Offices and warehouses still print invoices and multi-part labels on dot matrix printers, using fanfold paper with holes along both edges. The printer needs a left-hand push tractor: the unit behind the platen that takes the paper by its edge holes and pushes it forward or back. A mirror-image right-hand unit shares its drive shaft, and the two must feed in step.

An operator sets the unit to the paper's width, lays the paper in and closes a cover over it. Locking and unlocking each take one thumb movement, without tools. The unit runs indoors, in paper dust and without lubricant.

The printer fixes these interfaces:
- Drive shaft: 8 mm square, corners broken 0.3 mm.
- Guide shaft: 7 mm round, ground to h9, parallel to the drive shaft at 44.75 mm.
- Sheet rail: parallel to the shafts, on the side away from the paper. Its turned foot lies 37 to 43 mm from the drive shaft along the feed and 14 to 18 mm from the shafts' plane, sloping about 16°.

| Target | Value |
|---|---|
| Volume | 100,000 a year |
| Size, closed and locked (along feed × along shafts × height) | at most 85 × 60 × 50 mm |
| Mass | at most 40 g |
| Paper | ISO 2784: 4 mm holes, 12.7 mm pitch, 6 mm from edge; up to 0.4 mm thick |
| Free space beyond paper edge | at least 0.5 mm |
| Holes engaged at any moment | at least 3 |
| Paper pull, both directions | 5 N |
| Pitch error under that pull | at most 0.05 mm per hole |
| Feed per shaft turn | whole number of holes, 50 to 80 mm |
| Cover | opens at least 80°, stays open and shut by itself |
| Lift at cover's free edge before it opens | at least 3 N |
| Locked hold along guide shaft | at least 15 N |
| Thumb force on lock | at most 20 N |

---

### What the paper and the printer ask

Three holes engaged means a straight run of at least three pitches, 38.1 mm. The shafts are 44.75 mm apart, so the run must use nearly all of that distance.

The drive torque is small: 5 N × 10.1 mm pitch radius = 0.05 N·m. Keeping pitch is harder, because 0.05 mm in 12.7 mm allows only 0.4 % stretch.

To hold 15 N along the guide shaft, a clamp pressing it between two faces at a friction of 0.28 needs 15 / (2 × 0.28) = 27 N.

Below, X runs from the drive shaft to the guide shaft. The paper passes underneath.

### Getting three pins into the paper

| Layout | Result |
|---|---|
| Pin wheel on the drive shaft | Flat paper touches it at one point, so three pins never engage fully |
| Pin belt, idler between the shafts | Clear of a 5.1 mm radius guide sleeve, the run is 44.75 − 5.1 − 10.7 − 3.1 = 25.9 mm: two pins at worst |
| **Pin belt, idler round the guide shaft** | 44.45 mm free run: three or four pins |

The idler turns on a hollow journal, and the guide shaft passes through it without touching it.

Four, five or six pins a turn would all meet the feed range. With four, only 3.2 mm of radius is left between the guide bore and the tooth roots for a spigot, a journal and the idler's rim. Five leaves 5.2 mm. Six makes the loop 4 mm taller for no gain. Five pins feed 63.5 mm a turn.

Twelve pins make a 152.4 mm loop, whose free centre distance is 44.45 mm. The remaining 0.3 mm is take-up. Bearing play uses 0.2 mm of it, and the last 0.1 mm stretches the belt lightly.

### A soft belt that keeps its pitch

The pins must give as they swing out of the holes, so the belt is TPU of 85 Shore A. Alone it would stretch too far: 5 N on a 7.8 × 0.75 mm band at about 25 MPa gives 3.4 %. Four turns of 0.4 mm polyester cord on the pitch line carry the pull instead.

The pins are 3.2 mm across and 3.1 mm high, with tapered flanks. The frame has a flat shoe 0.1 to 0.2 mm behind the belt's teeth, so paper cannot push the pins back further than that.

### Keeping left and right in step

Turning a pulley by one flat of the square shaft moves its belt 63.5 / 4 = 15.9 mm, or 1¼ pitches. A wrongly fitted unit would therefore feed out of step. A raised mark on the pulley shows its position. The tooth under each pin is 0.6 mm wider and fits only every fourth groove, so a pin always lines up with the mark.

### Locking to the guide shaft with one thumb

| Lock | Verdict |
|---|---|
| Thumbscrew | Grips well, but takes several turns |
| Lever with a rigid cam | One movement, but small errors in shaft or bore change the force greatly |
| **Lever with a springy rail** | One movement, and the rail's flexing absorbs part of the error |

The lever turns on a boss 19.6 mm from the guide shaft. Its rail enters a window in the guide sleeve. Locked, the rail's face is 16.6 mm from the pivot and the shaft's near side 16.1 mm, so it stands about 0.5 mm into the shaft's outline. After 17° of swing it clears by about 0.2 mm. The estimated force is 55 N, which gives 2 × 0.28 × 55 = 31 N of hold.

A bump on the lever's arm springs 0.5 mm over a land on the sleeve, giving one click between the two positions. A toothed pad on the arm also swings toward the printer's rail; its grip is not counted.

### A cover that stays where it is put

A snap catch would hold the cover shut firmly but would not hold it open. An over-centre wire does both, though it will need a catch's help to hold the cover firmly shut. Its hole in the lid is 2.3 mm inboard of the hinge and 1.6 mm beyond it, so it crosses the hinge line at atan(2.3 / 1.6) = 55° of the 90° travel.

The wire is 1.2 mm thick, with an estimated pull of 12 N when shut. Three of its bends are formed 4 to 7° tighter than they sit, for preload. Stops on the lid set a 0.6 mm paper gap. A springy tongue behind the frame's ear keeps the hinge pins in their sockets at every angle.

### Pieces and how they are made

At 100,000 a year, moulds suit all the plastic pieces.

| Piece | Material | Process and what it asks |
|---|---|---|
| Outer frame | PC | Injection moulded along the shafts; drafted walls, cored posts, one slide for hinge sockets and detent land |
| Inner frame | PC | Injection moulded; drafted fingers, openings under the snap barbs |
| Pin belt | TPU | Moulded over wound cord; parting plane through the pins |
| Drive pulley, idler | Acetal | Injection moulded; gates clear of running faces; pulley cored. Acetal suits dry running |
| Lock lever | PA6-GF30 | Injection moulded along its pivot; gate placed to keep weld lines off the rail; side core for pad teeth |
| Lid | PC | Injection moulded; side core for the spring hole |
| Wire spring | 301 stainless | Formed with five bends in one plane, then stress relieved |

The polyester cord is bought. There are no screws.

### Closing it up

1. Loop the belt round pulley and idler, and lower all three into the outer frame.
2. Hold the lid open at 90°, press its tongue aside and slide its pins 3.3 mm into their sockets.
3. Fit the lever swung 35° clear of the sleeve, then swing it in. The sleeve's end ring now keeps it on its pivot.
4. Snap on the inner frame. Its peg becomes the lever's unlocked stop. A spigot and a dowel align the pulley's two bearings.
5. Put the wire's long hook in the lid and spring the short one into the frame.

The guide bores are tightest at their outer ends, 38 mm apart, so the unit slides on a long base.

### Check against the brief

| Target | Verdict |
|---|---|
| Volume | Not shown: moulding and wire forming suit it, but cycle times and cavity numbers must be worked out, first for the belt with its wound cord; not costed |
| Size | Met: about 75 × 51 × 41.5 mm |
| Mass | Met: 35 g |
| Paper | To be tested: 0.6 mm gap as drawn, but it depends on the lid stops |
| Paper edge | To be tested: 7.5 − 6 = 1.5 mm with the belt centred, 1.1 mm after its 0.4 mm of side play, 0.7 mm once the 4 mm holes also shift 0.4 mm on the 3.2 mm pins, and 0.5 mm after an assumed 0.2 mm of moulding errors. Nothing is left over, so if these and the lid's hinge play take more, the faces beside the paper must move further out |
| Holes engaged | Met: 44.45 / 12.7 = 3.5, so three at worst |
| 5 N pull, dry running in paper dust | To be tested |
| Pitch error | To be tested; estimate 0.03 mm |
| Feed per turn | Met: five holes, 63.5 mm |
| Cover opening | Met: 90° |
| Cover stays open and shut | To be tested; friction may also hold it partway |
| 3 N lift | **Missed**: 12 N × 2.15 mm / 25.3 mm = 1.0 N, plus hinge friction |
| 15 N hold | To be tested; estimate 31 N new, 20 N after the plastics relax |
| Thumb force | To be tested; estimate 11 to 16 N |
| Shaft fits | To be tested on mouldings: 0.15 mm as drawn at the tightest place, across the drive shaft's flats and on the guide shaft's diameter, before moulding errors and any offset between the two frames' guide bores |
| Sheet rail | Open: the floor of the hooks' slot slopes 16°, from 36.6 to 43.4 mm along the feed and 13.8 to 15.8 mm from the shafts' plane, but the clearance depends on the foot's exact section, which must be asked of the printer's maker |

The lid's closing force is too low. The wire is already close to its allowable stress as it crosses the hinge line, so pulling harder would risk a permanent set. Instead, a snap catch between lid and outer frame, outside the paper's edge, must hold 3 × 25.3 = 76 N·mm by itself, as the wire's pull is only estimated. It can sit at most 3.6 mm from the hinge, where the paper's free space begins, and takes 76 / 3.6 = 21 N there, so its room beside tongue and stops, its strain and its wear must be checked.

For the paper edge, the faces of the outer frame and lid stops beside it stand 6 + 0.4 + 0.4 + 0.5 + 0.2 = 7.5 mm from the pin row; the last 0.2 mm is for moulding errors. Flush with the front of the frame's side plate, at 6.7 mm, they would leave no free space at worst.

Two features need tuning in the mould steel to about ±0.05 mm:
- **Lid stops.** An error of 0.1 mm there becomes 0.1 × 11.1 / 3.6 = 0.31 mm at the pin row, too much for the thickest forms.
- **Lock rail.** If it is 0.1 mm slack, the relaxed hold may fall to about 11 N, below target.

The pulley hub is also thin at the corners of its square bore: 0.40 mm at mid-length and about 0.34 mm at the ends. Before release, mould filling and the stress there under the drive torque must be worked out; if either fails, the hub and its two bearings must grow.

I have yet to draw the lid's catch into the model below. It holds up the release.

design.py (build123d, millimetres) builds the pieces and their assembly, and ends with product, the parts list, where each made piece names the folder of its shop programs. Its other words: bodies: what moves as one, the first standing still; joins: how the copies of a body hold; joints: a tree, each at 0 in the pose drawn; holds_by: the pair that keeps a setting, or hand, or load; flexible: thin and springy; stops: copies that meet at the end of a range; couples: gears, screws, belts and cables; followers: pushed along until they touch; springs: their two ends; order: each copy with the way it comes from, and how far; show: about six seconds of the product at work; stands: false if it is held, hung or bolted down; mounted: what a wall, door or bench holds; part_of: the larger machine; in_place: wound, tied or threaded where it sits; limbs: a latch, tab or flap that bends as part of its piece; yearly: how many are made in a year; spec: the ratings, loads, sizes and flows of such a product; turn: leaves its place by turning.

FILE: design.py
import math

from build123d import *


# Frames, belt and wheels lie round the drive shaft: X along the feed, Y up, Z along the shafts, 0 at the outer frame's front.
# An outline lists its corners: (x, y), (x, y, radius), or (x, y, ARC) for the middle of an arc. A span is (x0, y0, x1, y1).
ARC = "arc"
DRAFT, LEAST_DRAFT = 1, 0.5
PLAY, PIVOT_PLAY, EDGE = 0.2, 0.3, 0.2
LIFT = 20.9  # drive shaft above the thumb tip

# Belt, for continuous forms to ISO 2784: holes of 4 at a pitch of 12.7, 6 from the edge
PIN_PITCH, PIN_D, PIN_HEIGHT, PIN_NOSE = 12.7, 3.2, 3.1, 1.1
PIN_TIP_D = 1.7  # the flank tapers, so that the pin swings out of its hole as the belt rounds a wheel
BAND, BELT_WIDTH = 0.75, 7.8  # thin and soft, so that it runs flat although it is moulded as fitted, not as a ring
CORD, CORDS, CORD_PITCH = 0.4, 4, 1.8  # tension cords on the pitch line, drawn square
PINS, TEETH_PER_PIN, WHEEL_TEETH = 12, 4, 20  # five pins, 63.5 of paper, a turn
TOOTH_HEIGHT, TOOTH_ROOT, TOOTH_TIP = 0.9, 1.4, 0.9
KEY = 0.6  # the tooth under each pin is so much wider, and fits only every fourth groove of the wheels
TOOTH_PITCH = PIN_PITCH / TEETH_PER_PIN
FIRST_PIN = 3 * TOOTH_PITCH
PITCH_R = WHEEL_TEETH * TOOTH_PITCH / (2 * math.pi)
RUN = (PINS * PIN_PITCH - WHEEL_TEETH * TOOTH_PITCH) / 2
TAKE_UP = 0.3  # uses up the wheels' bearing play, and leaves about 2 N of tension in the belt
CENTRES = RUN + TAKE_UP
BELT_IN = PITCH_R - CORD / 2
BELT_OUT = BELT_IN + BAND
CORD_PLACES = [Pos(Z=(k - (CORDS - 1) / 2) * CORD_PITCH) for k in range(CORDS)]

# Levels along the shafts, and the frames' outline
FLOOR, BACK, INNER = -6.7, -9.1, -17.7
PIN_ROW = (BACK + INNER) / 2
PAPER_EDGE = PIN_ROW + 7.5  # frame and lid stops keep in front of this level, clear of the paper's edge
LEFT, RIGHT, BOTTOM, TOP, WALL = -12.7, 57.8, -10.4, 10.1, 1.7

# Wheels
SQUARE = 8.15  # slides on the printer's 8 mm square drive shaft, whose corners are broken 0.3
SQUARE_CORNER = 0.4  # leaves the hub a wall at the corners
HUB_D, HUB_LENGTH = 12, 13.4
BEARING_R, BEARING_LEAD_IN = (HUB_D + PLAY) / 2, 0.4
MARK_AT, MARK_D, MARK_HEIGHT = 5, 1.2, 0.7  # one raised timing mark, in line with a pin
EJECTOR_D, EJECTOR_DEPTH = 0.8, 0.05  # the faint print of an ejector, opposite the mark
PULLEY_WIDTH, PULLEY_RIM_R, PULLEY_WEB = 8, 7.4, 1.8
IDLER_WIDTH, JOURNAL_R, JOURNAL_BORE_R, THRUST_R, THRUST = 7.2, 7.2, 5.9, 7.9, 0.5
ROOT_R = BELT_IN - TOOTH_HEIGHT - 0.1

# Outer frame
END_R, END_FRONT = 6, -4.9
SIDE_PLATE = [(LEFT, BOTTOM, END_R), (RIGHT, BOTTOM, END_R), (RIGHT, TOP, END_R), (LEFT, TOP, 2)]
BOX_RIGHT, BOX_BOTTOM, POCKET = 14.4, -14, (-10.7, -8.1, 12.8, 8.1)
BOX = [(LEFT, BOX_BOTTOM, 1.8), (BOX_RIGHT, BOX_BOTTOM, 1.2), (BOX_RIGHT, TOP, 0.8), (LEFT, TOP, 2)]
HOLES, HOLE_D, HOLE_BOSS_R = [(-9.8, 7), (-9.8, -7)], 2.4, 3.1
CORE_SLOTS = [(-10.8, -12.1, 0.5, -10.1), (1.9, -12.1, 12.2, -10.1)]
FEET = [((-10.7, -16.9, -8.7, -13), 0), ((11.5, -15.7, 13.5, -13), -2.5)]  # span, front
POST_PAD = (-4.1, TOP - 1, 5.5, TOP + 0.1)
BLOCK_LEFT, BLOCK_RIGHT, BLOCK_WALL, BLOCK_NOSE, TIE_FRONT = 19.7, 56, 1.3, 1.2, -3.2
BLOCK = [(BLOCK_LEFT, BOTTOM), (BLOCK_RIGHT, BOTTOM, 1), (BLOCK_RIGHT, TOP, 2), (BLOCK_LEFT, TOP)]
TAB_LEFT, TAB_RIGHT, TAB_TOP, TAB_THICK = 19.9, 23.6, 13.4, 1.5
LUG_FRONT, LUG_FLOOR = -3.7, -7.9
POST = [(-2.5, 9), (2.7, 9), (2.7, 18.7, 0.8), (-2.5, 17, 0.8)]
POST_CORE = [(-1.3, 10.3), (1.5, 10.3), (1.5, 17, 0.6), (-1.3, 16.1, 0.5)]  # walls of 1.2 on post and hooks, so that they fill
HOOKS = [(32.6, 9), (47.9, 9), (47.9, 20, 1.6), (42.1, 20, 0.5), (43.4, 15.8, 0.3), (36.6, 13.8), (35.5, 17.5, 0.3),
         (39.3, 18.5, 0.7), (38.6, 20.7, 0.9), (32.6, 18.3, 1.2)]
HOOKS_CORE = [(33.8, 10.2), (46.7, 10.2), (46.7, 18.7, 1.1), (43.8, 18.7, 1), (44.9, 14.9, 0.5), (35.8, 12.3, 0.3), (34.8, 15.6, 0.4),
              (33.8, 15.6, 0.4)]
GUIDE_D = 7.15  # slides on the printer's 7 mm guide shaft
SLEEVE_R, PIVOT_R, PIVOT_BORE, COLLAR_R, BOSS_FRONT = 5.1, 4, 5, 5.3, 8.3
PIVOT_TO_GUIDE = 19.6
PIVOT_X = CENTRES - PIVOT_TO_GUIDE
WINDOW, RAIL_FLAT, DETENT_LAND = 5, -2.9, 4.7  # the sleeve's neck, between the lever's rail and its bump
STAY_LEFT, STAY_RIGHT, RIB, TIE_AT = CENTRES - 2.5, CENTRES - 0.2, 1.5, 5.5
SHOE_END, SHOE_WEBS, SHOE_WALL = 7, (12, 28), 1.5

# Inner frame
TRAY_TOP, TRAY_R, HEEL_R, TRAY_BACK, PLATE, BEVEL = 13.3, 9.5, 5.5, -29.8, 2.2, 0.5
LEDGE, LEDGE_BACK = [(57, -5.8), (61.5, -4.3, 0.5), (60.5, -2.6, 0.6), (57, -2.3)], -27
FINGER_ROOT, FINGER_TIPS = 11.8, -42.4
FINGERS = [[(0.6, FINGER_ROOT), (2.7, FINGER_ROOT), POST[2], (0.6, 18, 0.5)],
           [(34.8, FINGER_ROOT), (36.6, FINGER_ROOT), *HOOKS[5:9], (33.6, 18.7, 0.8)],
           [(45.9, FINGER_ROOT), (47.9, FINGER_ROOT), *HOOKS[2:4], (42.8, 18), (45.9, 18, 0.6)]]
BLADE_BOTTOM, BLADE_CORNER = -7.6, 2
BLADE = [(56.2, -2.4), (57.6, -2.4), (57.6, -5.6), (56.9, BLADE_BOTTOM), (55.7, -7.1), (56.2, -5.3)]
BLADE_RIB = (53.2, -5.6, 56.6, -4.3)
SNAPS = [(17, 4.5, 1), (31, -5.1, -1)]  # x, y, the barb's side
SNAP_THICK, SNAP_WIDTH, BARB, BARB_HEIGHT, BARB_WINDOW = 1.4, 3.2, 0.6, 2.4, 2.3
PEG, PEG_CORNER, PEG_FRONT, PEG_BOSS_WALL, SPIGOT = 3.6, 0.8, 0.2, 2, 3
DOWEL_AT, DOWEL_D, DOWEL_LENGTH, DOWEL_SLOT = (13.2, -3), 3, 4, 3.5  # with the spigot, it lines up the pulley's two bearings

# Lock lever, drawn round its pivot, in the locked position
FLANGE_BACK, LEVER_BACK, LEVER_WEB, LEVER_RIM, LEVER_FRONT = -1.8, 1, 3.2, 5, 6
LEVER_HUB_R, LEVER_BORE_R = 6, PIVOT_R + PIVOT_PLAY / 2
SWING, LEVER_FITS_AT = 17, 35
# Locked, the rail stands 0.5 into the guide shaft's outline, springs back into its slot and wedges the shaft with about 55 N.
RAIL = [(14.4, BOTTOM, 1.4), (16.4, -3, ARC), (16.6, 0.6), (15.8, 3.3, ARC)]
RAIL_HEAD = [(14.5, 5.7), (13.2, 6.9), (8.2, 8.3, 1)]
FAN = [(-1.5, 5.6), (-2.8, -5), (10.4, -13.5, 1), (10.3, -16.6, 1.2), (20.8, -18.3, ARC), (27.7, -20.7), (30.1, -20.5, ARC), (31.1, -18.7),
       (30, -14.4, ARC), (26.8, -10.6), (23.9, -8.8), (21.4, BOTTOM, 2.5), *RAIL, *RAIL_HEAD]
FAN_POCKET = [(0, 0), (2.3, -6.8), (11.7, -12.7, 1), (11.7, -15.6, 0.6), (20.8, -17, ARC), (28.1, -19.5), (29.3, -19.4, ARC), (29.8, -18.5),
              (28.9, -15, ARC), (25.8, -11.5), (26, 10), (9.2, 10), (8.4, 7), (3.2, 5.5, 0.8), (5.4, 2.4)]
RAIL_SLOT, RAIL_SLOT_WIDTH = [(11.3, 4.6), (13.4, -1.5), (11.4, -8.4)], 2
LEAD_IN_AT, LEAD_IN_SLOPE = (8.4, 7), -15
FLANGE_UNDER = 5.4  # the free lever stops with this face flat on the peg
FLANGE = [(2.5, FLANGE_UNDER), (14.5, FLANGE_UNDER), *RAIL_HEAD, (2.5, 6.7)]
PEG_AT = Pos(PIVOT_X, 0) * Rot(Z=-SWING) * Pos(6.2, FLANGE_UNDER - PEG / 2 + 0.1)
# The arm stands on two curved leaves, one each side of its slot, so its bump springs 0.5 over the land on the sleeve's neck.
ARM = [(21.9, -11.8, 1), (27, -11.8, 1.5), (30.7, -3.5, ARC), (30.8, 4.8), (35.2, 5.4, 0.5), (34.2, 9.6, 0.4), (30.3, 9.1),
       (29.6, 17), (30.4, 18.3), (30.4, 19.6, 0.3), (24.3, 18.6, 0.4), (23.1, 9.2, 2), (23.5, 5.4), (24.8, 2.8), (24.8, -2, ARC)]
ARM_SLOT = [(26, 4.3, 0.6), (26, -2, ARC), (24.4, -9, 0.7), (26.7, -10, 1.3), (29.3, -3.5, ARC), (29.5, 4.8, 0.8)]
ARM_POCKETS = [[(25.6, 5.8, 0.5), (29.1, 6.2, 0.4), (27.9, 17.7, 0.6), (25.6, 17.4, 0.6), (24.5, 9.1, 1)],
               [(30.6, 5.7, 0.3), (34.1, 6.2, 0.3), (33.5, 8.6, 0.4), (30.5, 8.2, 0.3)]]
ARM_ROOT, BUMP_AT, BUMP_R = (26, -8.5), 25, 1.2
PAD_AT, PAD_SLOPE, PAD_ROWS, PAD_ROW_WIDTH, PAD_TEETH, PAD_PITCH = (27.3, 19.1), 9, 2.8, 1.4, 7, 0.6
GRIP_AT, GRIP_ARC_R, GRIP_FROM, GRIP_SPREAD, GRIP_RIBS, GRIP_RIB_R = (20.3, -19), 10.8, 3, 42, 11, 0.3
DIMPLE_AT, DIMPLE_D = (19.4, -14.2), 1.3

# Lid, drawn round its hinge line: Y toward the middle of the printer, Z toward the belt
HINGE_Y, HINGE_Z, NEAR_PIN_D, FAR_PIN_D = -11.9, -2.3, 2.5, 2  # in the frame
EAR_LEFT, EAR_RIGHT, EAR_BOTTOM, EAR_FRONT = 42.6, 45.6, -14.7, 0.4
# The near pin turns in the ear, the far one in the box's wall. The spring presses the near one up and the far one down,
# so each socket is set off by its play, and the lid lies level. A socket is (its left end, its pin, its offset)
SOCKETS = [(EAR_LEFT, NEAR_PIN_D, -PLAY / 2), (CORE_SLOTS[1][2], FAR_PIN_D, PLAY / 2)]
LID_SLIDE, EAR_NOTCH = 3.3, 5.6  # the lid slides onto its pins while open
# The ear presses a springy tongue of the lid aside; this snaps in behind it, and keeps the lid on its pins at every angle
CATCH_ROOT, CATCH_TIP, CATCH_LOW, CATCH_HIGH, CATCH_SLOT, CATCH_FILLET = 27, EAR_LEFT - PLAY, 2, 3.2, 1.4, 0.6
NOTCH = [(CATCH_ROOT, -3), (EAR_RIGHT + PLAY / 2, -3), (EAR_RIGHT + PLAY / 2, EAR_NOTCH, 0.3), (CATCH_TIP - PLAY, EAR_NOTCH, 0.3),
         (CATCH_TIP - PLAY, CATCH_HIGH + CATCH_SLOT), (CATCH_ROOT, CATCH_HIGH + CATCH_SLOT, CATCH_FILLET),
         (CATCH_ROOT, CATCH_HIGH, CATCH_FILLET), (CATCH_TIP, CATCH_HIGH), (CATCH_TIP, CATCH_LOW), (CATCH_ROOT, CATCH_LOW, CATCH_FILLET)]
PAPER_GAP, LID_OPEN, PIN_SLOT, LID_PLATE, SLOT_END = 0.6, 90, 4.6, 1.8, 1.8
LID_FACE, LID_BACK = -BELT_OUT - PAPER_GAP - HINGE_Y, -3.1
LID_RIGHT, LID_TAIL, LID_EDGE, LID_NOSE, LID_STEP = 55.1, -1.6, 25.3, 3, BOX_RIGHT + 0.3
LID_LEFT = CENTRES - LID_RIGHT
LID = [(LID_LEFT, 6.9), (LID_STEP, 6.9), (LID_STEP, -1.1), (18.7, -1.1), (18.7, LID_TAIL), (48.5, LID_TAIL), (50, -0.8),
       (LID_RIGHT, -0.8, 0.5), (LID_RIGHT, LID_EDGE, 1), (LID_LEFT, LID_EDGE, 1)]
LID_POCKETS = [(-7.5, 15.2, 52, 23.1), (20.3, 0.4, CATCH_ROOT - WALL, 7), (CATCH_ROOT, 5.8, 40.5, 7.6), (47.6, 4.6, 52.4, 7.2)]
LID_CORNER, TAIL_BEVEL = (13, -3, 18.7, 0.8), 0.9  # the lid is thin at the far pin; its tail is bevelled to pass frame and lever
GAP_STOPS, GAP_STOP_SIZE = (22, 47.6), (3, 1.1)
LID_RIB, LID_RIB_HEIGHT = (16.9, 0.8, 18.4, 15), 2.3  # it runs on across the slot, below the pins' tips
LIFTING_RIB = (12, 23.4, 32, 24.9)
SPRING_HOLE, SPRING_MOUTH_D = (2.3, -1.6), 2  # inboard of the hinge when shut, outboard when open
EYE_D, EYE_LEFT, EYE_RIGHT = 1.4, 46.8, 48.3  # the hook bears only here, beside the ear

# Wire spring, drawn in its own plane, which leans about the kink; the kink bears on the frame, and both hooks pull upward.
# The lid's hook is long, so the upright leg bends as well: it pulls 12 N on the shut lid (26 N mm) and 18 N at dead centre.
WIRE_D, WIRE_BEND_R, WIRE_LEAN = 1.2, 2.4, 5
WIRE_LEFT, WIRE_KINK, WIRE_KNEE, WIRE_RIGHT, WIRE_LEVEL = 18.5, (37.5, 10.5), (57.5, 13.1), 56.8, -2.5
WIRE_ANCHOR, WIRE_END, WIRE_SLOT_FRONT = 6.4, 22, -1.3
WIRE_RADII = [WIRE_BEND_R, WIRE_BEND_R, 10, WIRE_BEND_R, WIRE_BEND_R]  # the kink, which is loaded most, is a wide bend
WIRE_FREE = [0, 0, 4, 5, 7]  # degrees by which each bend is bent further than it sits, so that the lid's hook lies level
WIRE_HOOK = WIRE_KINK[1] - (WIRE_KINK[1] - HINGE_Y - SPRING_HOLE[1] - (EYE_D - WIRE_D) / 2) / math.cos(math.radians(WIRE_LEAN))
WIRE = [(WIRE_END, WIRE_ANCHOR), (WIRE_LEFT, WIRE_ANCHOR), (WIRE_LEFT, 13.2), WIRE_KINK, WIRE_KNEE, (WIRE_RIGHT, WIRE_HOOK),
        (EYE_LEFT + PLAY / 2, WIRE_HOOK)]


def level(z):
    return Plane.XY.offset(z)


def outline(corners, mode=Mode.ADD):
    """Sketches a closed outline of lines, arcs and rounded corners."""
    edges = []
    for a, b, c in zip(corners, corners[1:] + corners[:1], corners[2:] + corners[:2]):
        if ARC in b:
            edges.append(Edge.make_three_point_arc(a[:2], b[:2], c[:2]))
        elif ARC not in a:
            edges.append(Edge.make_line(a[:2], b[:2]))
    face = Face(Wire(edges))
    for x, y, radius in (c for c in corners if len(c) == 3 and ARC not in c):
        face = face.fillet_2d(radius, face.vertices().sort_by_distance((x, y, 0))[:1])
    add(face, mode=mode)


def span(x0, y0, x1, y1, radius=0, mode=Mode.ADD):
    """Sketches a rectangle from corner to corner."""
    outline([(x, y, radius) if radius else (x, y) for x, y in ((x0, y0), (x1, y0), (x1, y1), (x0, y1))], mode)


def disc(x, y, radius, mode=Mode.ADD):
    with Locations((x, y)):
        Circle(radius, mode=mode)


def drafted(amount, angle=DRAFT, mode=Mode.ADD, edge=0):
    """Extrudes the last sketch so that it narrows by the draft angle; edge rounds its far rim."""
    way, solids = Axis((0, 0, 0), (0, 0, amount)), []
    for solid in extrude(amount=amount, mode=Mode.PRIVATE).solids():
        root, *sides, _ = solid.faces().sort_by(way)
        solid = solid.draft(sides, Plane(root.center(), z_dir=way.direction), angle)
        solids.append(solid.fillet(edge, solid.faces().sort_by(way)[-1].edges()) if edge else solid)
    add(solids, mode=mode)


def peg(offset=0):
    """Sketches the square peg that stops the free lever"""
    with Locations(PEG_AT):
        RectangleRounded(PEG + 2 * offset, PEG + 2 * offset, PEG_CORNER + offset)


def peg_core():
    """The peg's hole, which tapers as the peg does"""
    with BuildPart() as core:
        with BuildSketch(level(BACK)):
            peg(PLAY / 4)
        drafted(PEG_FRONT - BACK, LEAST_DRAFT)
    return core.part


def neck_cores():
    """The guide bore, and the window that the lever's rail takes in the sleeve; both open through the frame's back."""
    with BuildPart() as cores:
        with BuildSketch(level(BACK)), Locations((CENTRES, 0)):
            span(RAIL_FLAT + 0.1, -JOURNAL_R, -JOURNAL_R, JOURNAL_R)
            span(0, -WINDOW / 2, -JOURNAL_R, WINDOW / 2)
        drafted(LEVER_WEB + PLAY - BACK, LEAST_DRAFT)
        with BuildSketch(level(BACK)):
            disc(CENTRES, 0, JOURNAL_BORE_R - 0.1)
        drafted(BOSS_FRONT - BACK, 2.5, Mode.INTERSECT)
        with BuildSketch(level(BOSS_FRONT)):
            disc(CENTRES, 0, GUIDE_D / 2)
        drafted(BACK - BOSS_FRONT, -LEAST_DRAFT)
    return cores.part


def wire_core():
    """The slot through which the spring hooks into the block's end wall, eased for the wire's bend"""
    left, right, low, high = BLOCK_LEFT - 0.5, WIRE_END + 0.5, WIRE_ANCHOR - WIRE_D / 2 - PLAY, WIRE_ANCHOR + WIRE_D / 2
    with BuildPart() as core:
        with BuildSketch(level(WIRE_SLOT_FRONT)):
            outline([(left, low), (right, low), (right, high), (WIRE_LEFT + WIRE_BEND_R, high, 1), (left, high + 1)])
        drafted(BACK - WIRE_SLOT_FRONT, -LEAST_DRAFT)
    return core.part


def side_cores():
    """What one slide forms from the end: the lid's two sockets, and one unbroken land on the sleeve for the lever's bump"""
    with BuildPart() as cores:
        for x, d, rise in SOCKETS:
            with BuildSketch(Plane.YZ.offset(x - PLAY)):
                disc(HINGE_Y + rise, HINGE_Z, (d + PLAY) / 2)
            extrude(amount=RIGHT + WALL - x)
        with BuildSketch(level(LEVER_BACK - PLAY)):
            span(CENTRES, -WINDOW / 2, RIGHT + WALL, WINDOW / 2)
            disc(PIVOT_X, 0, PIVOT_TO_GUIDE + DETENT_LAND, Mode.SUBTRACT)
        extrude(amount=LEVER_FRONT - LEVER_BACK + 2 * PLAY)
    return cores.part

def make_outer_frame():
    with BuildPart() as frame:
        # side plate, with the cored post and hooks that ride on the printer's rail
        with BuildSketch(level(FLOOR)):
            for corners in (SIDE_PLATE, POST, HOOKS):
                outline(corners)
            span(*POST_PAD)
        drafted(BACK - FLOOR)
        with BuildSketch(level(FLOOR)):
            outline(SIDE_PLATE)
            span(CENTRES, BOTTOM, RIGHT, TOP, mode=Mode.INTERSECT)
        drafted(END_FRONT - FLOOR)
        with BuildSketch(level(FLOOR)):
            outline(POST)
            outline(HOOKS)
        drafted(LUG_FRONT - FLOOR, edge=EDGE)
        with BuildSketch(level(LUG_FRONT)):
            outline(POST_CORE)
            outline(HOOKS_CORE)
        drafted(LUG_FLOOR - LUG_FRONT, mode=Mode.SUBTRACT)
        # box round the drive shaft
        for foot, front in FEET:
            with BuildSketch(level(FLOOR)):
                span(*foot, 0.4)
            drafted(front - FLOOR)
        with BuildSketch(level(FLOOR)):
            outline(BOX)
            span(*POST_PAD)
        drafted(-FLOOR)
        with BuildSketch():
            span(*POCKET, 0.3)
            with Locations(HOLES):
                Circle(HOLE_BOSS_R, mode=Mode.SUBTRACT)
                Circle(HOLE_D / 2)
        drafted(FLOOR, mode=Mode.SUBTRACT)
        with BuildSketch():
            for slot in CORE_SLOTS:
                span(*slot, 0.3)
        drafted(PAPER_EDGE + WALL, mode=Mode.SUBTRACT)
        # hollow block behind the lever, the low walls that tie it to the box, and the spring's tab
        with BuildSketch(level(FLOOR)):
            for y in (BOTTOM, TOP - WALL):
                span(BOX_RIGHT - 1, y, BLOCK_LEFT + 1, y + WALL)
        drafted(TIE_FRONT - FLOOR)
        with BuildSketch(level(FLOOR)):
            outline(BLOCK)
        drafted(-FLOOR)
        with BuildSketch():
            span(BLOCK_LEFT + BLOCK_WALL, BOTTOM + WALL, BLOCK_RIGHT - WALL, TOP - WALL, 0.6)
        drafted(FLOOR, mode=Mode.SUBTRACT)
        with BuildSketch(Plane.XZ), Locations((BLOCK_RIGHT - BLOCK_NOSE, -BLOCK_NOSE)):
            span(0, 0, BLOCK_NOSE, BLOCK_NOSE)
            Circle(BLOCK_NOSE, mode=Mode.SUBTRACT)
        extrude(amount=-BOTTOM, both=True, mode=Mode.SUBTRACT)
        with BuildSketch():
            outline([(TAB_LEFT, TOP - 1), (TAB_RIGHT, TOP - 1), (TAB_RIGHT, TAB_TOP, 0.4), (TAB_LEFT, TAB_TOP, 2)])
        extrude(amount=-TAB_THICK)
        # the lid's ear; a brace and two ties that take the lock's thrust from the sleeve; a rib under the spring's kink
        ties = [(x, y - RIB / 2, BLOCK_RIGHT - 1, y + RIB / 2) for x, y in ((WIRE_KINK[0], -TIE_AT), (PIVOT_X, TIE_AT))]
        for ribs, front in (([(EAR_LEFT, EAR_BOTTOM, EAR_RIGHT, BOTTOM + 1)], EAR_FRONT),
                            ([(CENTRES, -RIB / 2, BLOCK_RIGHT - 1, RIB / 2)], LEVER_BACK - 2 * PLAY),
                            ([*ties, (WIRE_KINK[0] - RIB / 2, BOTTOM + 1, WIRE_KINK[0] + RIB / 2, TOP - 1)], FLANGE_BACK - 2 * PLAY)):
            with BuildSketch(level(FLOOR)):
                for rib in ribs:
                    span(*rib)
            drafted(front - FLOOR, LEAST_DRAFT)
        # free space for the paper's edge, behind box, feet and ear
        with BuildSketch(level(FLOOR)):
            span(LEFT - WALL, 2 * BOTTOM, RIGHT, BOTTOM)
        drafted(PAPER_EDGE - FLOOR, mode=Mode.SUBTRACT)
        # two stays that tie the sleeve to the block's walls; the lower one stops the locked lever
        for y, front in ((TOP, 0), (BOTTOM, LEVER_WEB)):
            with BuildSketch(level(FLOOR)):
                span(STAY_LEFT, min(y, 0), STAY_RIGHT, max(y, 0))
            drafted(front - FLOOR)
        # the boss round the inner frame's peg; its lower wall rises to the peg's tip and takes the thumb's force
        with BuildSketch(level(FLOOR)):
            peg(PEG_BOSS_WALL)
        drafted(FLANGE_BACK - 2 * PLAY - FLOOR, LEAST_DRAFT)
        with BuildSketch(level(FLOOR)):
            peg(PEG_BOSS_WALL)
            with Locations(PEG_AT * Pos(0, PEG / 2 + 2 * PLAY)):
                Rectangle(3 * PEG, 2 * PEG, mode=Mode.SUBTRACT)
        drafted(PEG_FRONT - FLOOR, LEAST_DRAFT)
        # pivot boss on its collar, and guide sleeve
        for x, y, radius, front in ((PIVOT_X, 0, COLLAR_R, LEVER_BACK - PLAY / 2), (PIVOT_X, 0, PIVOT_R + PLAY / 4, BOSS_FRONT),
                                    (CENTRES, 0, SLEEVE_R, BOSS_FRONT)):
            with BuildSketch(level(FLOOR)):
                disc(x, y, radius)
            drafted(front - FLOOR, LEAST_DRAFT, edge=EDGE)
        with BuildSketch(level(BOSS_FRONT)):
            disc(PIVOT_X, 0, PIVOT_BORE / 2)
        drafted(FLOOR - BOSS_FRONT, LEAST_DRAFT, Mode.SUBTRACT)
        # shoes under both runs of the belt, on which the inner frame seats; its dowel's boss; the idler's journal and thrust ring
        with BuildSketch(level(BACK)):
            for y in (-ROOT_R, ROOT_R - SHOE_WALL):
                span(SHOE_END, y, CENTRES - SHOE_END, y + SHOE_WALL, 0.5)
            for x in SHOE_WEBS:
                span(x - SHOE_WALL / 2, 1 - ROOT_R, x + SHOE_WALL / 2, ROOT_R - 1)
            with Locations(DOWEL_AT):
                Circle(DOWEL_D / 2 + SHOE_WALL)
                SlotOverall(DOWEL_SLOT, DOWEL_D, mode=Mode.SUBTRACT)
        drafted(INNER - BACK, LEAST_DRAFT)
        for radius, end, edge in ((JOURNAL_R, INNER + THRUST + PLAY / 2, 2 * EDGE), (THRUST_R, BACK - THRUST, 0)):
            with BuildSketch(level(BACK)), Locations((CENTRES, 0)):
                Circle(radius)
                Circle(JOURNAL_BORE_R, mode=Mode.SUBTRACT)
            drafted(end - BACK, LEAST_DRAFT, edge=edge)
        # the pulley's bearing; windows for the snap hooks
        with Locations(Pos(Z=BACK) * Rot(X=180)):
            CounterSinkHole(BEARING_R, BEARING_R + BEARING_LEAD_IN, FLOOR - BACK)
        with BuildSketch(level(BACK)):
            for x, y, side in SNAPS:
                with Locations((x - side * (BARB + PLAY) / 2, y)):
                    Rectangle(SNAP_THICK + BARB + PLAY, SNAP_WIDTH + 2 * PLAY)
        extrude(amount=FLOOR - BACK, mode=Mode.SUBTRACT)
        add([peg_core(), neck_cores(), wire_core(), side_cores()], mode=Mode.SUBTRACT)
    return frame.part


def barb_cores():
    """The windows through which the undersides of the two barbs are moulded"""
    with BuildPart() as cores:
        with BuildSketch(level(INNER - PLATE)):
            for x, y, side in SNAPS:
                with Locations((x + side * (SNAP_THICK + BARB_WINDOW - PLAY) / 2, y)):
                    Rectangle(BARB_WINDOW + PLAY, SNAP_WIDTH + BARB)
        drafted(FLOOR + PLAY / 2 - INNER + PLATE, LEAST_DRAFT)
    return cores.part


def guide_core():
    """The inner frame's bore for the guide shaft: narrowest at its far end, so that the tractor slides on a long base"""
    with BuildPart() as core:
        with BuildSketch(level(TRAY_BACK)):
            disc(CENTRES, 0, GUIDE_D / 2)
        drafted(INNER + SPIGOT - TRAY_BACK, -LEAST_DRAFT)
    return core.part


def tray(inset=0):
    """Sketches the inner frame's rounded outline."""
    x0, x1, y0, y1 = LEFT + inset, RIGHT - inset, BOTTOM + inset, TRAY_TOP - inset
    outline([(x0, y0, HEEL_R - inset), (x1, y0, HEEL_R - inset), (x1, y1, TRAY_R - inset), (x0, y1, TRAY_R - inset)])


def make_inner_frame():
    face, floor = INNER - BEVEL, INNER - PLATE
    with BuildPart() as frame:
        # plate with a bevelled edge; it repeats the outer frame's post and hooks
        for amount, angle in ((BEVEL, 30), (floor - face, LEAST_DRAFT)):
            with BuildSketch(level(face)):
                tray()
                outline(LEDGE)
                outline(POST)
                outline(HOOKS)
            drafted(amount, angle)
        # tray that carries the paper, and its ledge
        with BuildSketch(level(face)):
            tray()
        drafted(TRAY_BACK - face, LEAST_DRAFT)
        with BuildSketch(level(face)):
            outline(LEDGE)
        drafted(LEDGE_BACK - face, LEAST_DRAFT)
        # its hollow, round a sleeve for the guide shaft
        with BuildSketch(level(TRAY_BACK)):
            tray(WALL)
            disc(CENTRES, 0, SLEEVE_R, Mode.SUBTRACT)
        drafted(floor - TRAY_BACK, LEAST_DRAFT, Mode.SUBTRACT)
        # three fingers along the printer's rail, and a blade at the end
        with BuildSketch(level(face)):
            for corners in FINGERS:
                outline(corners)
        drafted(FINGER_TIPS - face, LEAST_DRAFT, edge=EDGE)
        with BuildSketch(level(TRAY_BACK)):
            outline(BLADE)
        drafted(FINGER_TIPS - TRAY_BACK, LEAST_DRAFT)
        with BuildSketch(Plane.YZ.offset(RIGHT)), Locations((BLADE_BOTTOM, FINGER_TIPS)):
            outline([(0, 0), (BLADE_CORNER, 0), (0, BLADE_CORNER)])
        extrude(amount=-2 * WALL, mode=Mode.SUBTRACT)
        # a rib inside the blade, which runs out toward its tip
        with BuildSketch(level(floor)):
            span(*BLADE_RIB)
        drafted(FINGER_TIPS + BLADE_CORNER - floor, LEAST_DRAFT)
        with BuildSketch(Plane.XZ):
            outline([(BLADE_RIB[0], TRAY_BACK), (BLADE_RIB[0], FINGER_TIPS), (BLADE[-1][0], FINGER_TIPS)])
        extrude(amount=-BLADE_RIB[1], mode=Mode.SUBTRACT)
        # the idler's thrust ring, a spigot in its journal, the dowel, the lever's stop peg and two snap hooks
        for centre, radius, height, edge in (((CENTRES, 0), THRUST_R, THRUST, 0), ((CENTRES, 0), JOURNAL_BORE_R, SPIGOT, 2 * EDGE),
                                             (DOWEL_AT, DOWEL_D / 2, DOWEL_LENGTH, 3 * EDGE)):
            with BuildSketch(level(INNER)):
                disc(*centre, radius)
            drafted(height, LEAST_DRAFT, edge=edge)
        with BuildSketch(level(INNER)):
            peg()
        drafted(PEG_FRONT - INNER, LEAST_DRAFT, edge=1.5 * EDGE)
        for x, y, side in SNAPS:
            with BuildSketch(level(INNER)), Locations((x + side * (BARB + PLAY) / 2, y)):
                Rectangle(SNAP_THICK + BARB + PLAY, SNAP_WIDTH)
            drafted(FLOOR + BARB_HEIGHT - INNER, LEAST_DRAFT)
            with BuildSketch(Plane((x + side * SNAP_THICK / 2, y, FLOOR), x_dir=(side, 0, 0), z_dir=(0, -side, 0))):
                outline([(BARB + PLAY, 2 * PLAY), (BARB + PLAY, BARB_HEIGHT), (-PLAY, BARB_HEIGHT)])
            extrude(amount=SNAP_WIDTH / 2, both=True, mode=Mode.SUBTRACT)
        add(barb_cores(), mode=Mode.SUBTRACT)
        # the pulley's bearing
        with Locations((0, 0, INNER)):
            CounterSinkHole(BEARING_R, BEARING_R + BEARING_LEAD_IN, PLATE)
        add(guide_core(), mode=Mode.SUBTRACT)
    return frame.part


def on_belt(s):
    """The place s along the belt's pitch line, with Y pointing out of the loop."""
    halves, s = divmod(s, PINS * PIN_PITCH / 2)
    half = Pos(RUN, 0) * Rot(Z=180) if halves % 2 else Location()
    return half * Pos(min(s, RUN), 0) * Rot(Z=-math.degrees(max(s - RUN, 0) / PITCH_R)) * Pos(0, PITCH_R)


def band(thickness):
    """Sketches a closed band on the belt's inner face."""
    with Locations((RUN / 2, 0)):
        SlotCenterToCenter(RUN, 2 * (BELT_IN + thickness))
        SlotCenterToCenter(RUN, 2 * BELT_IN, mode=Mode.SUBTRACT)


def make_belt_cord():
    """One turn of the cord that is wound on the mould's core, and keeps the belt's pitch"""
    with BuildPart() as cord:
        with BuildSketch():
            band(CORD)
        extrude(amount=CORD / 2, both=True)
    return cord.part


def make_pin_belt():
    pin_tip, tooth_tip = BELT_OUT - PITCH_R + PIN_HEIGHT, -CORD / 2 - TOOTH_HEIGHT
    with BuildPart() as pin:
        with BuildSketch():
            outline([(0, 0), (PIN_D / 2, 0), (PIN_D / 2, pin_tip / 3, 3), (PIN_TIP_D / 2, pin_tip, PIN_NOSE), (0, pin_tip)])
        revolve(axis=Axis.Y)
    with BuildPart() as belt:
        with BuildSketch():
            band(BAND)
            for pitch, wider in ((TOOTH_PITCH, 0), (PIN_PITCH, KEY)):
                root, tip = (TOOTH_ROOT + wider) / 2, (TOOTH_TIP + wider) / 2
                with Locations([on_belt(FIRST_PIN + k * pitch) for k in range(round(PINS * PIN_PITCH / pitch))]):
                    outline([(-tip, tooth_tip), (tip, tooth_tip), (root, 0), (-root, 0)])
        extrude(amount=BELT_WIDTH / 2, both=True)
        with Locations([on_belt(FIRST_PIN + k * PIN_PITCH) for k in range(PINS)]):
            add(pin.part)
        with Locations(CORD_PLACES):
            add(make_belt_cord(), mode=Mode.SUBTRACT)
    return belt.part


def toothed_wheel():
    """Sketches the teeth that pulley and idler share; one of the wide grooves points to -X"""
    Circle(BELT_IN)
    for count, wider in ((WHEEL_TEETH, 0), (WHEEL_TEETH // TEETH_PER_PIN, KEY)):
        floor, mouth = (TOOTH_TIP + wider + PLAY / 2) / 2, (TOOTH_ROOT + wider + PLAY / 2) / 2
        with PolarLocations(0, count, 180):
            outline([(ROOT_R, -floor, EDGE), (BELT_IN + 0.1, -mouth), (BELT_IN + 0.1, mouth), (ROOT_R, floor, EDGE)], Mode.SUBTRACT)


def make_drive_pulley():
    with BuildPart() as pulley:
        with BuildSketch():
            toothed_wheel()
        extrude(amount=PULLEY_WIDTH / 2, both=True)
        Cylinder(HUB_D / 2, HUB_LENGTH)
        # coring and square bore, drafted from the middle
        for side in (1, -1):
            with BuildSketch(level(side * PULLEY_WIDTH / 2)):
                Circle(PULLEY_RIM_R)
                Circle(HUB_D / 2, mode=Mode.SUBTRACT)
            drafted(-side * (PULLEY_WIDTH - PULLEY_WEB) / 2, mode=Mode.SUBTRACT, edge=2 * EDGE)
            with BuildSketch():
                RectangleRounded(SQUARE, SQUARE, SQUARE_CORNER)
            drafted(side * HUB_LENGTH / 2, -LEAST_DRAFT, Mode.SUBTRACT)
        # the timing mark stands on both ends, since the right tractor takes the same pulley
        with Locations((-MARK_AT, 0)):
            Cylinder(MARK_D / 2, HUB_LENGTH + 2 * MARK_HEIGHT)
        with Locations((MARK_AT, 0, HUB_LENGTH / 2)):
            Hole(EJECTOR_D / 2, EJECTOR_DEPTH)
    return pulley.part


def make_idler():
    """A toothed ring that turns on the outer frame's journal"""
    with BuildPart() as idler:
        with BuildSketch():
            toothed_wheel()
        extrude(amount=IDLER_WIDTH / 2, both=True)
        for side in (1, -1):
            with BuildSketch():
                Circle(JOURNAL_R + PLAY / 2)
            drafted(side * IDLER_WIDTH / 2, -LEAST_DRAFT, Mode.SUBTRACT)
    return idler.part

def make_lock_lever():
    with BuildPart() as lever:
        # fan with its rim and inner rail, and the stop flange behind it
        with BuildSketch(level(LEVER_BACK)):
            outline(FAN)
        drafted(LEVER_RIM - LEVER_BACK, LEAST_DRAFT)
        with BuildSketch(level(LEVER_RIM)):
            outline(FAN_POCKET)
        drafted(LEVER_WEB - LEVER_RIM, mode=Mode.SUBTRACT)
        with BuildSketch(level(LEVER_BACK)):
            outline(FLANGE)
        drafted(FLANGE_BACK - LEVER_BACK, LEAST_DRAFT)
        # hub, and the springy arm with its detent bump
        with BuildSketch(level(LEVER_BACK)):
            Circle(LEVER_HUB_R)
            outline(ARM)
            with PolarLocations(BUMP_AT, 1, SWING / 2):
                Circle(BUMP_R)
        drafted(LEVER_FRONT - LEVER_BACK, LEAST_DRAFT)
        with BuildSketch(level(LEVER_FRONT)):
            Circle(LEVER_BORE_R)
            outline(ARM_SLOT)
            SlotArc(Edge.make_three_point_arc(*RAIL_SLOT), RAIL_SLOT_WIDTH)
        drafted(LEVER_BACK - LEVER_FRONT, LEAST_DRAFT, Mode.SUBTRACT)
        with BuildSketch(level(LEVER_FRONT)):
            for corners in ARM_POCKETS:
                outline(corners)
        drafted(LEVER_WEB - LEVER_FRONT, mode=Mode.SUBTRACT)
        # lead-in that takes the rail's head under the sleeve's ring
        with BuildSketch(Pos(*LEAD_IN_AT, LEVER_WEB) * Rot(Z=LEAD_IN_SLOPE) * Plane.YZ.location):
            outline([(0, 0), (2.4, -1.6), (2.4, 2), (0, 2)])
        extrude(amount=10, mode=Mode.SUBTRACT)
        # grip ribs on the thumb tip
        with BuildSketch(level(LEVER_BACK)):
            with Locations(GRIP_AT), PolarLocations(GRIP_ARC_R, GRIP_RIBS, GRIP_FROM, GRIP_SPREAD):
                Circle(GRIP_RIB_R)
        drafted(LEVER_RIM - EDGE - LEVER_BACK, LEAST_DRAFT)
        # two rows of teeth on the pad, for the printer's rail
        pad = Plane((*PAD_AT, (LEVER_BACK + LEVER_FRONT) / 2), x_dir=(0, 0, -1), z_dir=Vector(1, 0).rotate(Axis.Z, PAD_SLOPE))
        with BuildSketch(pad.offset(PAD_ROWS / 2), pad.offset(-PAD_ROWS / 2)):
            Rectangle(PAD_TEETH * PAD_PITCH, PAD_PITCH)
            with Locations((0, PAD_PITCH / 2)), GridLocations(PAD_PITCH, 0, PAD_TEETH, 1):
                Trapezoid(PAD_PITCH, PAD_PITCH / 2, 55, align=(Align.CENTER, Align.MIN))
        extrude(amount=PAD_ROW_WIDTH / 2, both=True)
        with Locations((*DIMPLE_AT, LEVER_WEB)):
            Hole(DIMPLE_D / 2, 0.2)
    return lever.part

def eye_core():
    """The spring's hole in the lid; it widens toward its mouth, so that the hook may tilt."""
    with BuildPart() as core:
        with BuildSketch():
            outline([(EYE_LEFT, 0), (LID_RIGHT, 0), (LID_RIGHT, SPRING_MOUTH_D / 2), (EYE_RIGHT, EYE_D / 2), (EYE_LEFT, EYE_D / 2)])
        revolve(axis=Axis.X)
    return Pos(0, *SPRING_HOLE) * core.part


def make_lid():
    with BuildPart() as lid:
        with BuildSketch(level(LID_BACK)):
            outline(LID)
        drafted(LID_FACE - LID_BACK)
        # lead-ins for the paper at both ends and along the free edge, and the bevels that let the tail turn
        with BuildSketch(Plane.XZ):
            span(LID_LEFT, LID_FACE - LID_NOSE, LID_RIGHT, LID_FACE)
            span(LID_LEFT, LID_FACE - 3 * LID_NOSE, LID_RIGHT, LID_FACE, LID_NOSE, Mode.SUBTRACT)
        extrude(amount=LID_EDGE, both=True, mode=Mode.SUBTRACT)
        with BuildSketch(Plane.YZ):
            outline([(LID_EDGE - 2, LID_FACE), (LID_EDGE, LID_FACE - 1), (LID_EDGE, LID_FACE)])
            for z, inward in ((LID_FACE, -TAIL_BEVEL), (LID_BACK, TAIL_BEVEL)):
                outline([(LID_TAIL, z + inward), (LID_TAIL + TAIL_BEVEL, z), (LID_TAIL, z)])
        extrude(amount=LID_RIGHT, both=True, mode=Mode.SUBTRACT)
        # slot for the feed pins, notch for the frame's ear and round the catch, coring
        with BuildSketch(level(LID_FACE)):
            with Locations((CENTRES / 2, HINGE_Z - PIN_ROW)):
                RectangleRounded(LID_RIGHT - LID_LEFT - 2 * SLOT_END, PIN_SLOT, 1.5)
            outline(NOTCH)
        drafted(LID_BACK - LID_FACE, mode=Mode.SUBTRACT)
        with BuildSketch(level(LID_BACK)):
            for pocket in (*LID_POCKETS, LID_CORNER):
                span(*pocket, 0.8)
        drafted(LID_FACE - LID_PLATE - LID_BACK, mode=Mode.SUBTRACT, edge=2 * EDGE)
        # two round hinge pins, and the stops that set the paper gap
        for x, d, _ in SOCKETS:
            with BuildSketch(Plane.YZ.offset(x)):
                Circle(d / 2)
            extrude(amount=2 * (EAR_RIGHT - EAR_LEFT))
            chamfer(lid.edges(Select.LAST).sort_by(Axis.X)[0], 1.5 * EDGE)
        with BuildSketch(level(LID_FACE)), Locations([(x, HINGE_Z - PAPER_EDGE) for x in GAP_STOPS]):
            Rectangle(*GAP_STOP_SIZE, align=(Align.CENTER, Align.MAX))
        drafted(BOTTOM - HINGE_Y - LID_FACE + (PAPER_EDGE - FLOOR) * math.tan(math.radians(DRAFT)))  # up to the block's drafted wall
        # ribs on the back, by which the lid is lifted, and the spring's hole
        with BuildSketch(level(LID_BACK)):
            for rib in (LID_RIB, LIFTING_RIB):
                span(*rib, 0.3)
        drafted(-LID_RIB_HEIGHT)
        add(eye_core(), mode=Mode.SUBTRACT)
    return lid.part


def make_wire_spring():
    with BuildPart() as spring:
        with BuildLine() as path:
            FilletPolyline(WIRE, radius=WIRE_RADII)
        with BuildSketch(Plane(path.line @ 0, z_dir=path.line % 0)):
            Circle(WIRE_D / 2)
        sweep()
    return spring.part


FRAME = Location((0, 0, LIFT), (90, 0, 0))
LEVER = FRAME * Pos(PIVOT_X, 0, 0)
BELT = FRAME * Pos(TAKE_UP / 2, 0, PIN_ROW)  # drawn at its free length
HINGE = Pos(0, -HINGE_Z, LIFT + HINGE_Y)
SPRING = FRAME * Pos(0, WIRE_KINK[1], WIRE_LEVEL) * Rot(X=WIRE_LEAN) * Pos(0, -WIRE_KINK[1], 0)
BELT_CORDS = [f"Belt cord-{k + 1}" for k in range(CORDS)]
SHAFTS, HINGE_LINE = [0, 1, 0], [-1, 0, 0]


def at(place, x, y, z):
    return list((place * Pos(x, y, z)).position)


if __name__ == "__main__":
    cord = make_belt_cord()
    assembly = Compound(children=[
        FRAME * make_outer_frame(),  # Outer frame-1
        FRAME * make_inner_frame(),  # Inner frame-1
        BELT * make_pin_belt(),  # Pin belt-1
        *[BELT * place * cord for place in CORD_PLACES],  # Belt cord
        FRAME * Pos(0, 0, PIN_ROW) * make_drive_pulley(),  # Drive pulley-1
        FRAME * Pos(CENTRES, 0, PIN_ROW) * Rot(Z=180) * make_idler(),  # Idler-1
        LEVER * make_lock_lever(),  # Lock lever-1
        HINGE * make_lid(),  # Lid-1
        SPRING * make_wire_spring(),  # Wire spring-1
    ])

product = {
    "name": "Left push tractor for a dot matrix printer",
    "yearly": 100000,
    "part_of": "dot matrix printer",
    "stands": False,
    "mounted": ["Outer frame-1"],  # it hangs on the printer's shafts, and slides along these when unlocked
    "pieces": {
        "Outer frame": {"folder": "outer_frame", "material": "PC", "finish": "black plastic"},
        "Inner frame": {"folder": "inner_frame", "material": "PC", "finish": "black plastic"},
        "Pin belt": {"folder": "pin_belt", "material": "TPU", "finish": "black plastic"},  # 85 Shore A
        "Belt cord": {"bought": "polyester belt cord 0.4", "material": "polyester cord", "finish": "black fabric", "flexible": True},
        "Drive pulley": {"folder": "drive_pulley", "material": "acetal (POM)", "finish": "black plastic"},
        "Idler": {"folder": "idler", "material": "acetal (POM)", "finish": "black plastic"},
        "Lock lever": {"folder": "lock_lever", "material": "PA6-GF30", "finish": "#242527 plastic"},
        "Lid": {"folder": "lid", "material": "PC", "finish": "black plastic"},
        "Wire spring": {"folder": "wire_spring", "material": "stainless spring steel 301", "finish": "stainless steel", "flexible": True},
    },
    # The belt runs round with its wheels and carries the paper, but is listed with the frame
    "bodies": {"frame": ["Outer frame-1", "Inner frame-1", "Pin belt-1", *BELT_CORDS, "Wire spring-1"], "pulley": ["Drive pulley-1"],
               "idler": ["Idler-1"], "lever": ["Lock lever-1"], "lid": ["Lid-1"]},
    "joins": [["Inner frame-1", "Outer frame-1", "snap"], *[["Pin belt-1", cord, "overmould"] for cord in BELT_CORDS]],
    "joints": [
        {"name": "feed", "type": "hinge", "on": "frame", "moves": "pulley", "at": at(FRAME, 0, 0, PIN_ROW), "axis": SHAFTS},
        {"name": "idle", "type": "hinge", "on": "frame", "moves": "idler", "at": at(FRAME, CENTRES, 0, PIN_ROW), "axis": SHAFTS},
        # Locked, the lever is also held by its self-locking wedge on the printer's guide shaft, which is no piece here
        {"name": "unlock", "type": "hinge", "on": "frame", "moves": "lever", "at": at(LEVER, 0, 0, LEVER_WEB), "axis": SHAFTS,
         "range": [0, SWING], "holds_by": ["detent", "Outer frame-1"]},
        {"name": "open", "type": "hinge", "on": "frame", "moves": "lid", "at": at(HINGE, (BOX_RIGHT + EAR_LEFT) / 2, 0, 0), "axis": HINGE_LINE,
         "range": [0, LID_OPEN], "holds_by": ["Wire spring-1", "Lid-1"]},
    ],
    "stops": [{"joint": "unlock", "at": 0, "between": ["Lock lever-1", "Outer frame-1"]},
              {"joint": "unlock", "at": SWING, "between": ["Lock lever-1", "Inner frame-1"]},
              {"joint": "open", "at": 0, "between": ["Lid-1", "Outer frame-1"]},
              {"joint": "open", "at": LID_OPEN, "between": ["Lid-1", "Outer frame-1"]}],
    "couples": [{"follows": "idle", "drive": "feed", "ratio": 1, "between": ["Idler-1", "Drive pulley-1"], "belt": "Pin belt-1"}],
    # The arm's head shifts sideways on its two leaves, and does not turn about one root
    "limbs": [{"name": "detent", "of": "Lock lever-1", "box": [[22, ARM_ROOT[1], 0], [36, 21, 6]], "at": at(LEVER, *ARM_ROOT, LEVER_WEB),
               "axis": SHAFTS, "range": [0, 2.4]},
              {"name": "catch", "of": "Lid-1", "box": [[CATCH_ROOT + CATCH_FILLET, 1, -4], [EAR_LEFT, 4, 1]],
               "at": at(HINGE, CATCH_ROOT, (CATCH_LOW + CATCH_HIGH) / 2, (LID_FACE + LID_BACK) / 2), "axis": [0, 0, 1], "range": [0, 4]}],
    "followers": [{"joint": "detent", "between": ["detent", "Outer frame-1"], "toward": -1}],
    # The wire is hooked into the frame at its far end and rocks on its kink, so both legs bend; only the lid's leg is listed
    "springs": [{"copy": "Wire spring-1", "from": ["frame", at(SPRING, *WIRE_KINK, 0)], "to": ["lid", at(SPRING, *WIRE[-1], 0)]}],
    "order": [
        {"put": ["Outer frame-1"]},
        {"group": "belt", "steps": [{"put": BELT_CORDS, "in_place": "wound"}, {"put": ["Pin belt-1"], "in_place": "poured"},  # in the mould
                                    {"put": ["Drive pulley-1", "Idler-1"], "from": SHAFTS, "travel": 15}]},
        {"put": ["@belt"], "from": SHAFTS, "travel": 20},
        {"put": ["Lid-1"], "turn": {"at": at(HINGE, 0, 0, 0), "axis": HINGE_LINE, "angle": LID_OPEN}, "path": [[LID_SLIDE, 0, 0], [0, 0, -20]]},
        {"put": ["Lock lever-1"], "turn": {"at": at(LEVER, 0, 0, 0), "axis": SHAFTS, "angle": LEVER_FITS_AT}, "from": [0, -1, 0], "travel": 15},
        {"put": ["Inner frame-1"], "from": SHAFTS, "travel": 30},
        {"put": ["Wire spring-1"], "from": [0, 0, 1], "travel": 35},  # the long hook goes in first, the short one is sprung in
    ],
    "show": [{"move": {"unlock": SWING}, "seconds": 0.7}, {"move": {"open": LID_OPEN}, "seconds": 1}, {"move": {"open": 0}, "seconds": 0.8},
             {"move": {"unlock": 0}, "seconds": 0.7}, {"move": {"feed": 720}, "seconds": 3, "steady": True}],
    "spec": {"size": [75, 50.5, 41.5], "grams": 35,
             "loads": [{"joint": "unlock", "newtons": 15}, {"joint": "open", "newtons": 5}, {"joint": "feed", "newton_metres": 0.05}]},
}
